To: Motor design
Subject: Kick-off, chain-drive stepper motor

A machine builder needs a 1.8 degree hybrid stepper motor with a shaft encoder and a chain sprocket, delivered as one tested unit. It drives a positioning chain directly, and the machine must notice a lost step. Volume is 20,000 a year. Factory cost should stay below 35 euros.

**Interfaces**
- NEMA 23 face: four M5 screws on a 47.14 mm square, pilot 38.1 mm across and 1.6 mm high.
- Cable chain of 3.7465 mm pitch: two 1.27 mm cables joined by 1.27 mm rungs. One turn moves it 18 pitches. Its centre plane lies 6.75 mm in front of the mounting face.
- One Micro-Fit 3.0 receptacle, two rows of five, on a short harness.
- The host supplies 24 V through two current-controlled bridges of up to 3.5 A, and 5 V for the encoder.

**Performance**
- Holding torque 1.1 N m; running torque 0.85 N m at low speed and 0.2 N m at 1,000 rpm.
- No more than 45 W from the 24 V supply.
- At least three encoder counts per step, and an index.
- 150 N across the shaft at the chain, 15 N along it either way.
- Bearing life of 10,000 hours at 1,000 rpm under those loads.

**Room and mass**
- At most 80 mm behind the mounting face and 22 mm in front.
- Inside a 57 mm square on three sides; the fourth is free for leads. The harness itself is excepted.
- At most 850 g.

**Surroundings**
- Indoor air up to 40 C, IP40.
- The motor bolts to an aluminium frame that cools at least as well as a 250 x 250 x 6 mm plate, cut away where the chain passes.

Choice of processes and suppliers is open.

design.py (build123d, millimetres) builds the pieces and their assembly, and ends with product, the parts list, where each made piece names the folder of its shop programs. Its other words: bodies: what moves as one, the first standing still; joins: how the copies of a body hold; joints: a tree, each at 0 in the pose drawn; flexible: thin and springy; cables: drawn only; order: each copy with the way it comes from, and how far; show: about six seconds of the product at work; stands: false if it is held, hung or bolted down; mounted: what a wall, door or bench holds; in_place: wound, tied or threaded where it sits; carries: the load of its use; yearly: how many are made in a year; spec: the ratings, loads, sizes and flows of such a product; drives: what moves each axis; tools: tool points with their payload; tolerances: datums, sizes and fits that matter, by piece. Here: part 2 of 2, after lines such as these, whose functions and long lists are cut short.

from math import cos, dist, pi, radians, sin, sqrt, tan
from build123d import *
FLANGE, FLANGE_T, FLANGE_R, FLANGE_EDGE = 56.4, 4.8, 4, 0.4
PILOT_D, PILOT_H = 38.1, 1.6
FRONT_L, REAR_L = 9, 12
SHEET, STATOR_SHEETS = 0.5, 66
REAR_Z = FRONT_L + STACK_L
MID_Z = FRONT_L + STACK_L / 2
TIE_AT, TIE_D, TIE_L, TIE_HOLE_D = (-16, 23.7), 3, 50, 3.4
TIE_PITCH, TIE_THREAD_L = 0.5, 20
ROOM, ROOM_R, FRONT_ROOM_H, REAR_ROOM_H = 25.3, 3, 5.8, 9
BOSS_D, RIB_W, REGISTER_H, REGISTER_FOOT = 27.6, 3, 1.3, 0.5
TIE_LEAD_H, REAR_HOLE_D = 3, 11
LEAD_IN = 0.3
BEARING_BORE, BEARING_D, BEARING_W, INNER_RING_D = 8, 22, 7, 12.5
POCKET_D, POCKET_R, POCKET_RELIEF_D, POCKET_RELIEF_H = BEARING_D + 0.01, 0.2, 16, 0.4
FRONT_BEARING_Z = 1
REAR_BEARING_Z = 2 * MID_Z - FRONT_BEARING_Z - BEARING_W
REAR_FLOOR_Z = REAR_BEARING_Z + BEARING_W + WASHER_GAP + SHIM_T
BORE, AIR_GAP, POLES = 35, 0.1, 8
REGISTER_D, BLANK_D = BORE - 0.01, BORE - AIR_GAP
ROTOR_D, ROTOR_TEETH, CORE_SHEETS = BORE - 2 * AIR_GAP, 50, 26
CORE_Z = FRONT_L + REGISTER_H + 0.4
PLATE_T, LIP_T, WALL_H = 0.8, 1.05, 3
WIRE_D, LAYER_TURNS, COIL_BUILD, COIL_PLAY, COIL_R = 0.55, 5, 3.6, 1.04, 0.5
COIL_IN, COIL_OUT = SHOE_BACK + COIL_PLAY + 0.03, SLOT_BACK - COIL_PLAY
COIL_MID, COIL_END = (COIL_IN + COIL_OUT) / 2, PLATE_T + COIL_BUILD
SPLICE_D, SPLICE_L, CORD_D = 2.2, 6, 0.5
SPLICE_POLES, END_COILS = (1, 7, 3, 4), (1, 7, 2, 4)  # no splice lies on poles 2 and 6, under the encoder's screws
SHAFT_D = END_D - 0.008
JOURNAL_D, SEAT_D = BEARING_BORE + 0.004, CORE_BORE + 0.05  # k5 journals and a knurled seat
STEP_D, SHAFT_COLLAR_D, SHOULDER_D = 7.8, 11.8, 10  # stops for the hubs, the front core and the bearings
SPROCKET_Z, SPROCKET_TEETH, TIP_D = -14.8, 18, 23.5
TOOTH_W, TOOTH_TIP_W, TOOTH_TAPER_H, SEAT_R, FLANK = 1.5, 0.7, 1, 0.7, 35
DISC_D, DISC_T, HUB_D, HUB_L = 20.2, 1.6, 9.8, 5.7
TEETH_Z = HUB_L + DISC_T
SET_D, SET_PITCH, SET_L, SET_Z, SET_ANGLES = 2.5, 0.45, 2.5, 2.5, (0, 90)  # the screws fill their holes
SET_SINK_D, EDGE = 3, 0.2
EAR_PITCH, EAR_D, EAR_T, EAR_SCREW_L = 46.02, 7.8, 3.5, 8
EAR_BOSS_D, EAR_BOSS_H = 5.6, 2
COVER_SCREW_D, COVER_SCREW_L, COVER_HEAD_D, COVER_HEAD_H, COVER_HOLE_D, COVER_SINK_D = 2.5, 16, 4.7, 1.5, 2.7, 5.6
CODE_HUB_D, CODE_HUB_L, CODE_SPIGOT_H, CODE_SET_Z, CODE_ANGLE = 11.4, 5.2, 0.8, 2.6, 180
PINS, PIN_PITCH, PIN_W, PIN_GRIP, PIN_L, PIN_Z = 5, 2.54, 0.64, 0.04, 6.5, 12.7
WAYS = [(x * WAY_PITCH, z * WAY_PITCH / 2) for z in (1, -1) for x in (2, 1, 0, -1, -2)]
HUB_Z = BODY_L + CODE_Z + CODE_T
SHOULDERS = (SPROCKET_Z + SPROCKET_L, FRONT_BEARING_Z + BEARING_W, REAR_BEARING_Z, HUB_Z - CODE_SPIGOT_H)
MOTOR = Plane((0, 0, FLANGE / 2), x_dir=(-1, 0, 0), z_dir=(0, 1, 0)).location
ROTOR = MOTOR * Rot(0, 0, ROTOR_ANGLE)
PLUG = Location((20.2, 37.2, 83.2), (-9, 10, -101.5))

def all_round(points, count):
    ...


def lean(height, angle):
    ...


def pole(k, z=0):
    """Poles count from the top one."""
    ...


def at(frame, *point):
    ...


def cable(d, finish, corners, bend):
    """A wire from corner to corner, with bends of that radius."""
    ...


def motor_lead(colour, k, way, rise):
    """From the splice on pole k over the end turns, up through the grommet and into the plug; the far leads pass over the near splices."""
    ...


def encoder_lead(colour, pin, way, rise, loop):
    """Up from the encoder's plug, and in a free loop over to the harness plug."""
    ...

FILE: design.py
def coil_tail(k, coil):
    """The winding's end, from its splice on pole k down into the coil; from the next pole it runs in beside the lead."""
    side, low = (-1 if k < POLES // 2 else 1), COIL_END + SPLICE_D / 2
    if coil == k:
        corners = [at(pole(k, REAR_Z), side * x, COIL_MID, low) for x in (SPLICE_L / 2, SPLICE_L / 2 + 2.4)]
    else:
        corners = [at(pole(k, REAR_Z), -side * SPLICE_L / 2, COIL_MID + WIRE_D, low), at(pole(k, REAR_Z), -side * lean(COIL_OUT, 180 / POLES), COIL_OUT, COIL_END)]
    return cable(WIRE_D, "copper", corners + [at(pole(coil, REAR_Z), side * (SPLICE_L / 2 + 2.9), COIL_MID, COIL_END - 1.5)], 2)


def crossover(k):
    """From pole k to the next pole of its phase, inside the front insulator's ring."""
    lane, z = COIL_OUT + 0.3, FRONT_L - PLATE_T - 1 - k % 2
    corners = [at(pole(k), -2, COIL_OUT, z), *[at(pole(j), -lean(lane, 180 / POLES), lane, z) for j in (k, k + 1)], at(pole(k + 2), 2, COIL_OUT, z)]
    return cable(WIRE_D, "copper", corners, 3)


def copies(name, count):
    return [f"{name}-{k + 1}" for k in range(count)]


def put(names, side, travel):
    """One step; side is +1 from the rear, -1 from the front, or a direction."""
    return {"put": names if isinstance(names, list) else [names], "from": [0, side, 0] if side in (1, -1) else list(side), "travel": travel}


def way_of(frame, *direction):
    return [round(v, 4) for v in at(frame, *direction) - frame.position]


def stacked(names):
    """The pierced sheet leaves the die first, and each next one is pressed into the one before."""
    return [{"put": names[-1:]}] + [put(name, -1, 2) for name in names[-2::-1]]


def thread(male, d, pitch, z0, z1):
    return {"male": male, "d": d, "pitch": pitch, "from": [0, 0, z0], "to": [0, 0, z1]}


def tapped(d, pitch, start, end):
    return {"male": False, "d": d, "pitch": pitch, "from": list(start), "to": list(end)}


def bell_fits(face, floor, out):
    """The register, the bearing pocket, its floor and the register's tip."""
    return [
        {"at": [0, REGISTER_D / 2, face + out * LEAD_IN], "size": "h6"},
        {"at": [0, POCKET_D / 2, floor + out * BEARING_W / 2], "size": "JS7", "position": 0.025, "ra": 0.8},
        {"at": [0, POCKET_D / 2 - 1, floor], "place": 0.03},
        {"at": [0, POCKET_D / 2 + 1, face + out * REGISTER_H], "place": 0.05},
    ]


STATOR_STACK = copies("Stator lamination", STATOR_SHEETS - 1) + ["Stator end lamination-1"]
ROTOR_SHEETS = copies("Rotor lamination", 2 * CORE_SHEETS - 2)
CORES = [ROTOR_SHEETS[: CORE_SHEETS - 1] + ["Rotor end lamination-1"], ROTOR_SHEETS[CORE_SHEETS - 1 :] + ["Rotor end lamination-2"]]
COILS, SPLICES, LACINGS = copies("Coil", POLES), copies("Lead splice", 4), copies("Lacing tie", 4)
ENCODER_CONTACTS, PLUG_CONTACTS = copies("Encoder contact", PINS), copies("Plug contact", len(WAYS) - 1)
SPROCKET_AT = list(at(MOTOR, 0, 0, SPROCKET_Z + TEETH_Z + TOOTH_W / 2))
SIDE_LOAD = 150  # at the sprocket's teeth: the holding torque pulls 102 N, and each strand is tensioned with 20 N

product = {
    "name": "Hybrid stepper motor, NEMA 23, with encoder and sprocket",
    "yearly": 20000,
    "pieces": {
        "Front bell": {"folder": "front_bell", "material": "aluminium A380", "finish": "aluminium"},
        "Rear bell": {"folder": "rear_bell", "material": "aluminium A380", "finish": "aluminium",
                      "threads": [tapped(TIE_D, TIE_PITCH, (x, y, TIE_LEAD_H), (x, y, REAR_L)) for x, y in all_round([TIE_AT], 4)]
                      + [tapped(TIE_D, TIE_PITCH, (x, y, REAR_L), (x, y, REAR_ROOM_H - EAR_BOSS_H)) for x, y in all_round([(EAR_PITCH / 2, 0)], 2)]},
        # Honing, grinding, painting and oiling are done on the finished stator stack and rotor; each sheet lists its stack's steps
        "Stator lamination": {"folder": "stator_lamination", "material": "electrical steel M400-50A", "finish": "black paint"},
        "Stator end lamination": {"folder": "stator_end_lamination", "material": "electrical steel M400-50A", "finish": "black paint"},
        "Rotor lamination": {"folder": "rotor_lamination", "material": "electrical steel M400-50A", "finish": "steel"},
        "Rotor end lamination": {"folder": "rotor_end_lamination", "material": "electrical steel M400-50A", "finish": "steel"},
        "Insulator": {"folder": "insulator", "material": "PA6-GF30", "finish": "white plastic"},
        "Grommet": {"folder": "grommet", "material": "rubber EPDM", "finish": "black rubber"},
        "Shaft": {"folder": "shaft", "material": "stainless steel 303", "finish": "stainless steel"},
        "Sprocket": {"folder": "sprocket", "material": "stainless steel 303", "finish": "#a5a59c stainless steel"},
        "Encoder base": {"folder": "encoder_base", "material": "PBT-GF30", "finish": "black plastic"},
        "Encoder cover": {"folder": "encoder_cover", "material": "PBT-GF30", "finish": "black plastic"},
        "Encoder hub": {"folder": "encoder_hub", "material": "aluminium 6061-T6", "finish": "aluminium"},
        "Coil": {"bought": "enamelled copper wire 0.55 mm, 30 turns wound in place, 2.8 A", "material": "copper", "finish": "copper", "grams": 6},
        "Lead splice": {"bought": "solder sleeve splice for 22 AWG", "material": "copper", "finish": "white plastic", "grams": 0.1},
        "Lacing tie": {"bought": "polyester lacing cord 0.5 mm", "material": "PET", "finish": "#d9c98f plastic", "grams": 0.01},
        "Rotor magnet": {"bought": "neodymium ring magnet N35SH 32 x 10.8 x 2.5, axial", "material": "steel", "finish": "nickel", "grams": 13.4},
        "Bearing inner ring": {"bought": "BEARING 608"},
        "Bearing outer ring": {"bought": "BEARING 608"},
        "Wave washer": {"bought": "bearing preload wave washer 21.6 x 16 x 0.25, 1.75 free, 45 N at 1", "material": "spring steel", "finish": "blackened steel", "grams": 0.3, "flexible": True},
        "Shim": {"bought": "shim ring DIN 988 15 x 21 x 0.5", "material": "spring steel", "finish": "steel", "grams": 0.7},
        "Tie screw": {"bought": "countersunk cross-recess screw JIS B 1111 M3x50 class 8.8, precoated thread lock", "material": "steel", "finish": "zinc steel", "grams": 2.5, "threads": [thread(True, TIE_D, TIE_PITCH, TIE_THREAD_L - TIE_L, -TIE_L)]},
        "Set screw": {"bought": "ISO4026 M2.5x2.5 thread lock", "finish": "blackened steel"},
        "Ear screw": {"bought": "ISO7380 M3x8 thread lock", "finish": "blackened steel"},
        "Cover screw": {"bought": "countersunk cross-recess screw ISO 7046 M2.5x16, nylon patch", "material": "steel", "finish": "blackened steel", "grams": 0.6, "threads": [thread(True, COVER_SCREW_D, SET_PITCH, -2, -COVER_SCREW_L)]},
        "Insert": {"bought": "INSERT M2.5x4"},
        "Code disc": {"bought": "encoder code disc 25.4 mm, 200 lines and index, polyester film", "material": "PET", "finish": "clear", "grams": 0.13},
        "Encoder module": {"bought": "optical encoder module, quadrature with index, 5 V 30 mA", "material": "PC", "finish": "#4a2c20 plastic", "grams": 4},
        "Encoder plug": {"bought": "5-way latching connector housing, 2.54 mm pitch", "material": "PA6", "finish": "black plastic", "grams": 0.5},
        "Encoder contact": {"bought": "crimp socket contact for 0.64 mm pins, 3 A", "material": "phosphor bronze", "finish": "gold", "grams": 0.07},
        "Harness plug": {"bought": "Micro-Fit 3.0 receptacle connector housing, 2 x 5 ways", "material": "PA6", "finish": "black plastic", "grams": 1.1},
        "Plug contact": {"bought": "Micro-Fit 3.0 female crimp contact, 5 A", "material": "phosphor bronze", "finish": "tin", "grams": 0.07},
    },
    "bodies": {
        "frame": ["Front bell-1"],
        "rotor": ["Shaft-1", *CORES[0], *CORES[1], "Rotor magnet-1", *copies("Bearing inner ring", 2), "Sprocket-1",
                  *copies("Set screw", 3), "Encoder hub-1", "Code disc-1"],
    },
    "joins": [
        # The pegs are drawn tight; the shop's half-shear forms peg and pit in one size
        *[[a, b, "press"] for stack in (STATOR_STACK, *CORES) for a, b in zip(stack, stack[1:])],
        *[[sheet, "Shaft-1", "press"] for sheet in CORES[0] + CORES[1]],
        ["Rotor magnet-1", CORES[0][-1], "glue"],
        ["Rotor magnet-1", CORES[1][0], "glue"],
        *[[name, "Shaft-1", "press"] for name in copies("Bearing inner ring", 2)],
        *[[name, half, "tie"] for name in COILS for half in copies("Insulator", 2)],
        *[[name, COILS[k], "solder"] for name, k, coil in zip(SPLICES, SPLICE_POLES, END_COILS) if k == coil],  # the other is soldered to its coil's tail
        *[[name, held, "tie"] for name, splice, k in zip(LACINGS, SPLICES, SPLICE_POLES) for held in (splice, COILS[k])],
        *[[name, "Encoder base-1", "press"] for name in copies("Insert", 2)],  # knurled and set hot
        ["Code disc-1", "Encoder hub-1", "glue"],
        ["Encoder module-1", "Encoder base-1", "press"],
        *[[name, "Encoder plug-1", "snap"] for name in ENCODER_CONTACTS],
        *[[name, "Encoder module-1", "press"] for name in ENCODER_CONTACTS],
        ["Encoder plug-1", "Encoder base-1", "snap"],
        *[[name, "Harness plug-1", "snap"] for name in PLUG_CONTACTS],
    ],
    "joints": [{"name": "shaft", "type": "hinge", "on": "frame", "moves": "rotor", "at": list(at(MOTOR, 0, 0, MID_Z)), "axis": [0, 1, 0]}],
    # Peak is the holding torque with 2.8 A in both phases; rated is at low speed, and falls to about 0.25 N m at 1000 rpm.
    # The ratings hold in air up to 40 C, bolted to a 250 x 250 x 6 aluminium plate or a frame that cools as well: 16 W then bring
    # the winding to 80 C (class B, 130) and the rear bell to 65 C (encoder, 100). On a poorer mount the driver halves the current at rest.
    "drives": [{"joint": "shaft", "by": [STATOR_STACK[STATOR_SHEETS // 4], CORES[0][CORE_SHEETS // 2]], "rated": 0.85, "peak": 1.1, "speed": 6000, "brake": False}],
    "tools": [{"on": "Sprocket-1", "at": SPROCKET_AT, "payload_kg": SIDE_LOAD / 10}],
    # Rails, all from the host through the harness plug:
    # phase A, 24 V chopped to 2.8 A by an H-bridge: red and yellow leads to coils 2, 4, 6 and 8 in series
    # phase B, the same from a second H-bridge: blue and orange leads to coils 3, 1, 7 and 5 in series
    # (along each phase the coils are wound in turn one way and the other)
    # encoder, 5 V 30 mA: orange (+5 V) and black (ground); yellow, blue and white take A, B and index to the host's counter
    # There is no brake or stop button: the host's stop circuit disables the bridges.
    "cables": [
        motor_lead("#d6d65a", 7, 5, 5),
        motor_lead("#c8203c", 1, 6, 3.5),
        motor_lead("#2f6396", 3, 7, 4),
        motor_lead("#e8a25c", 4, 8, 7),
        encoder_lead("#2f6396", 4, 1, 7, [(-22, 60, 80), (-7, 44, 85.5)]),
        encoder_lead("#e8a25c", 3, 4, 16, [(-14, 61, 85), (0, 45, 91)]),
        encoder_lead("#d6d65a", 2, 3, 7, [(-14, 55, 84), (-4.5, 45, 87.5)]),
        encoder_lead("#c9c9bd", 1, 2, 10, [(-8, 59, 83.5), (-5, 45, 85)]),
        encoder_lead("black", 0, 9, 9, [(-3, 59, 78), (1, 47, 82)]),
        *[coil_tail(k, coil) for k, coil in zip(SPLICE_POLES, END_COILS)],
        *[crossover(k) for k in (1, 3, 5, 4, 6, 0)],
    ],
    "order": [
        {"group": "stator", "steps": [
            *stacked(STATOR_STACK),  # the stack is then honed, washed, painted outside and oiled in its bore
            put("Insulator-1", -1, 20),
            put("Insulator-2", 1, 20),
            {"put": COILS[0::2], "in_place": "wound"},
            {"put": COILS[1::2], "in_place": "wound"},
            put(SPLICES, 1, 8),
            {"put": LACINGS, "in_place": "tied"},
        ]},
        {"group": "front core", "steps": stacked(CORES[0])},
        {"group": "rear core", "steps": stacked(CORES[1])},
        {"group": "rotor", "steps": [
            {"put": ["Shaft-1"]},
            put("@front core", 1, 60),  # on to the collar
            put("Rotor magnet-1", 1, 50),
            # The press's two nests hold the cores by their tooth gaps, half a pitch apart. The rotor is then ground on its journals, washed, painted between its teeth and oiled.
            put("@rear core", 1, 50),
            put(["Bearing inner ring-1", "Bearing outer ring-1"], -1, 35),
            put(["Bearing inner ring-2", "Bearing outer ring-2"], 1, 30),
        ]},
        {"group": "code wheel", "steps": [{"put": ["Encoder hub-1"]}, put("Code disc-1", -1, 3)]},
        {"group": "encoder base", "steps": [{"put": ["Encoder base-1"]}, put(copies("Insert", 2), 1, 12)]},
        {"group": "encoder plug", "steps": [{"put": ["Encoder plug-1"]}, put(ENCODER_CONTACTS, (0, 0, 1), 16)]},
        {"group": "harness plug", "steps": [{"put": ["Harness plug-1"]}, put(PLUG_CONTACTS, way_of(PLUG, 0, -1, 0), 12)]},
        {"put": ["Rear bell-1"]},
        put("Shim-1", -1, 12),
        put("Wave washer-1", -1, 12),
        put("Grommet-1", -1, 12),  # it is threaded on the leads before their contacts are crimped
        put("@stator", -1, 12),
        put("@rotor", -1, 70),
        put("Front bell-1", -1, 35),
        put(copies("Tie screw", 4), -1, 55),  # 0.9 N m; the magnet is then magnetised in the closed motor
        put("@encoder base", 1, 16),
        put(copies("Ear screw", 2), 1, 20),
        put(["@code wheel", "Encoder module-1"], 1, 16),  # together, the disc in the slot: the hub stops on its shoulder, the module on its posts
        put("Set screw-3", way_of(ROTOR * Rot(0, 0, CODE_ANGLE), 1, 0, 0), 4),  # 0.25 N m
        put("Encoder cover-1", 1, 16),
        put(copies("Cover screw", 2), 1, 18),
        put("@encoder plug", (0, 0, 1), 14),
        put("Sprocket-1", -1, 18),
        put("Set screw-1", way_of(ROTOR, 1, 0, 0), 10),  # 0.4 N m, each on its flat
        put("Set screw-2", way_of(ROTOR, 0, 1, 0), 10),
        put("@harness plug", way_of(PLUG, 0, 1, 0), 15),
    ],
    "show": [
        {"move": {"shaft": 90}, "seconds": 0.8},
        {"move": {"shaft": 180}, "seconds": 0.8},
        {"move": {"shaft": 900}, "seconds": 2.4, "steady": True},
        {"move": {"shaft": 0}, "seconds": 2},
    ],
    "tolerances": {
        "Front bell": {"general": "ISO 2768-mK", "datums": [[0, ROOM + 1, FRONT_L], [0, REGISTER_D / 2, FRONT_L + LEAD_IN]], "features": [
            *bell_fits(FRONT_L, FRONT_BEARING_Z, 1),
            {"at": [0, PILOT_D / 2, -PILOT_H / 2], "size": [-0.03, 0.03], "position": 0.08},
        ]},
        "Rear bell": {"general": "ISO 2768-mK", "datums": [[0, -ROOM - 1, 0], [0, REGISTER_D / 2, -LEAD_IN]], "features": bell_fits(0, REAR_FLOOR_Z - REAR_Z, -1)},
        "Shaft": {"general": "ISO 2768-mK", "datums": [[0, SHOULDER_D / 2, SHOULDERS[1]], [0, JOURNAL_D / 2, FRONT_BEARING_Z + BEARING_W / 2]], "features": [
            {"at": [0, JOURNAL_D / 2, FRONT_BEARING_Z + BEARING_W / 2], "size": "js5", "ra": 0.4},
            {"at": [0, JOURNAL_D / 2, REAR_BEARING_Z + BEARING_W / 2], "size": "js5", "position": 0.01, "ra": 0.4},
            *[{"at": [0, -SHAFT_D / 2, z], "size": "js6", "position": 0.02} for z in (SPROCKET_Z + HUB_L, HUB_Z + CODE_SET_Z)],
            *[{"at": [0, d / 2 - EDGE, z], "place": 0.05} for d, z in ((SHAFT_COLLAR_D, CORE_Z), (SHOULDER_D, SHOULDERS[2]), (STEP_D, SHOULDERS[3]))],
        ]},
        **{name: {"features": [{"at": [0, 0, SHEET / 2], "d": d, "size": size}]}
           for kind, d, size in (("Stator", BORE, "H6"), ("Rotor", ROTOR_D, "h6")) for name in (f"{kind} lamination", f"{kind} end lamination")},
    },
    "carries": [{"on": ["Sprocket-1"], "newtons": SIDE_LOAD}],
    "stands": False,
    "mounted": ["Front bell-1"],
    # 680 g is the bare motor; encoder, sprocket and harness are estimated at 50 g.
    # IP40 holds for the motor's body; the encoder's case is open round its plug
    "spec": {
        "grams": 730, "size": [FLANGE, None, None], "volts": 24, "watts": 45, "ip": 40, "rpm": 1000, "ambient": 40,
        "mates": [["Front bell-1", "NEMA 23"]],
        "loads": [{"joint": "shaft", "newton_metres": 1.1}, {"on": "Shaft-1", "newtons": 15, "way": [0, 1, 0]}],
    },
}
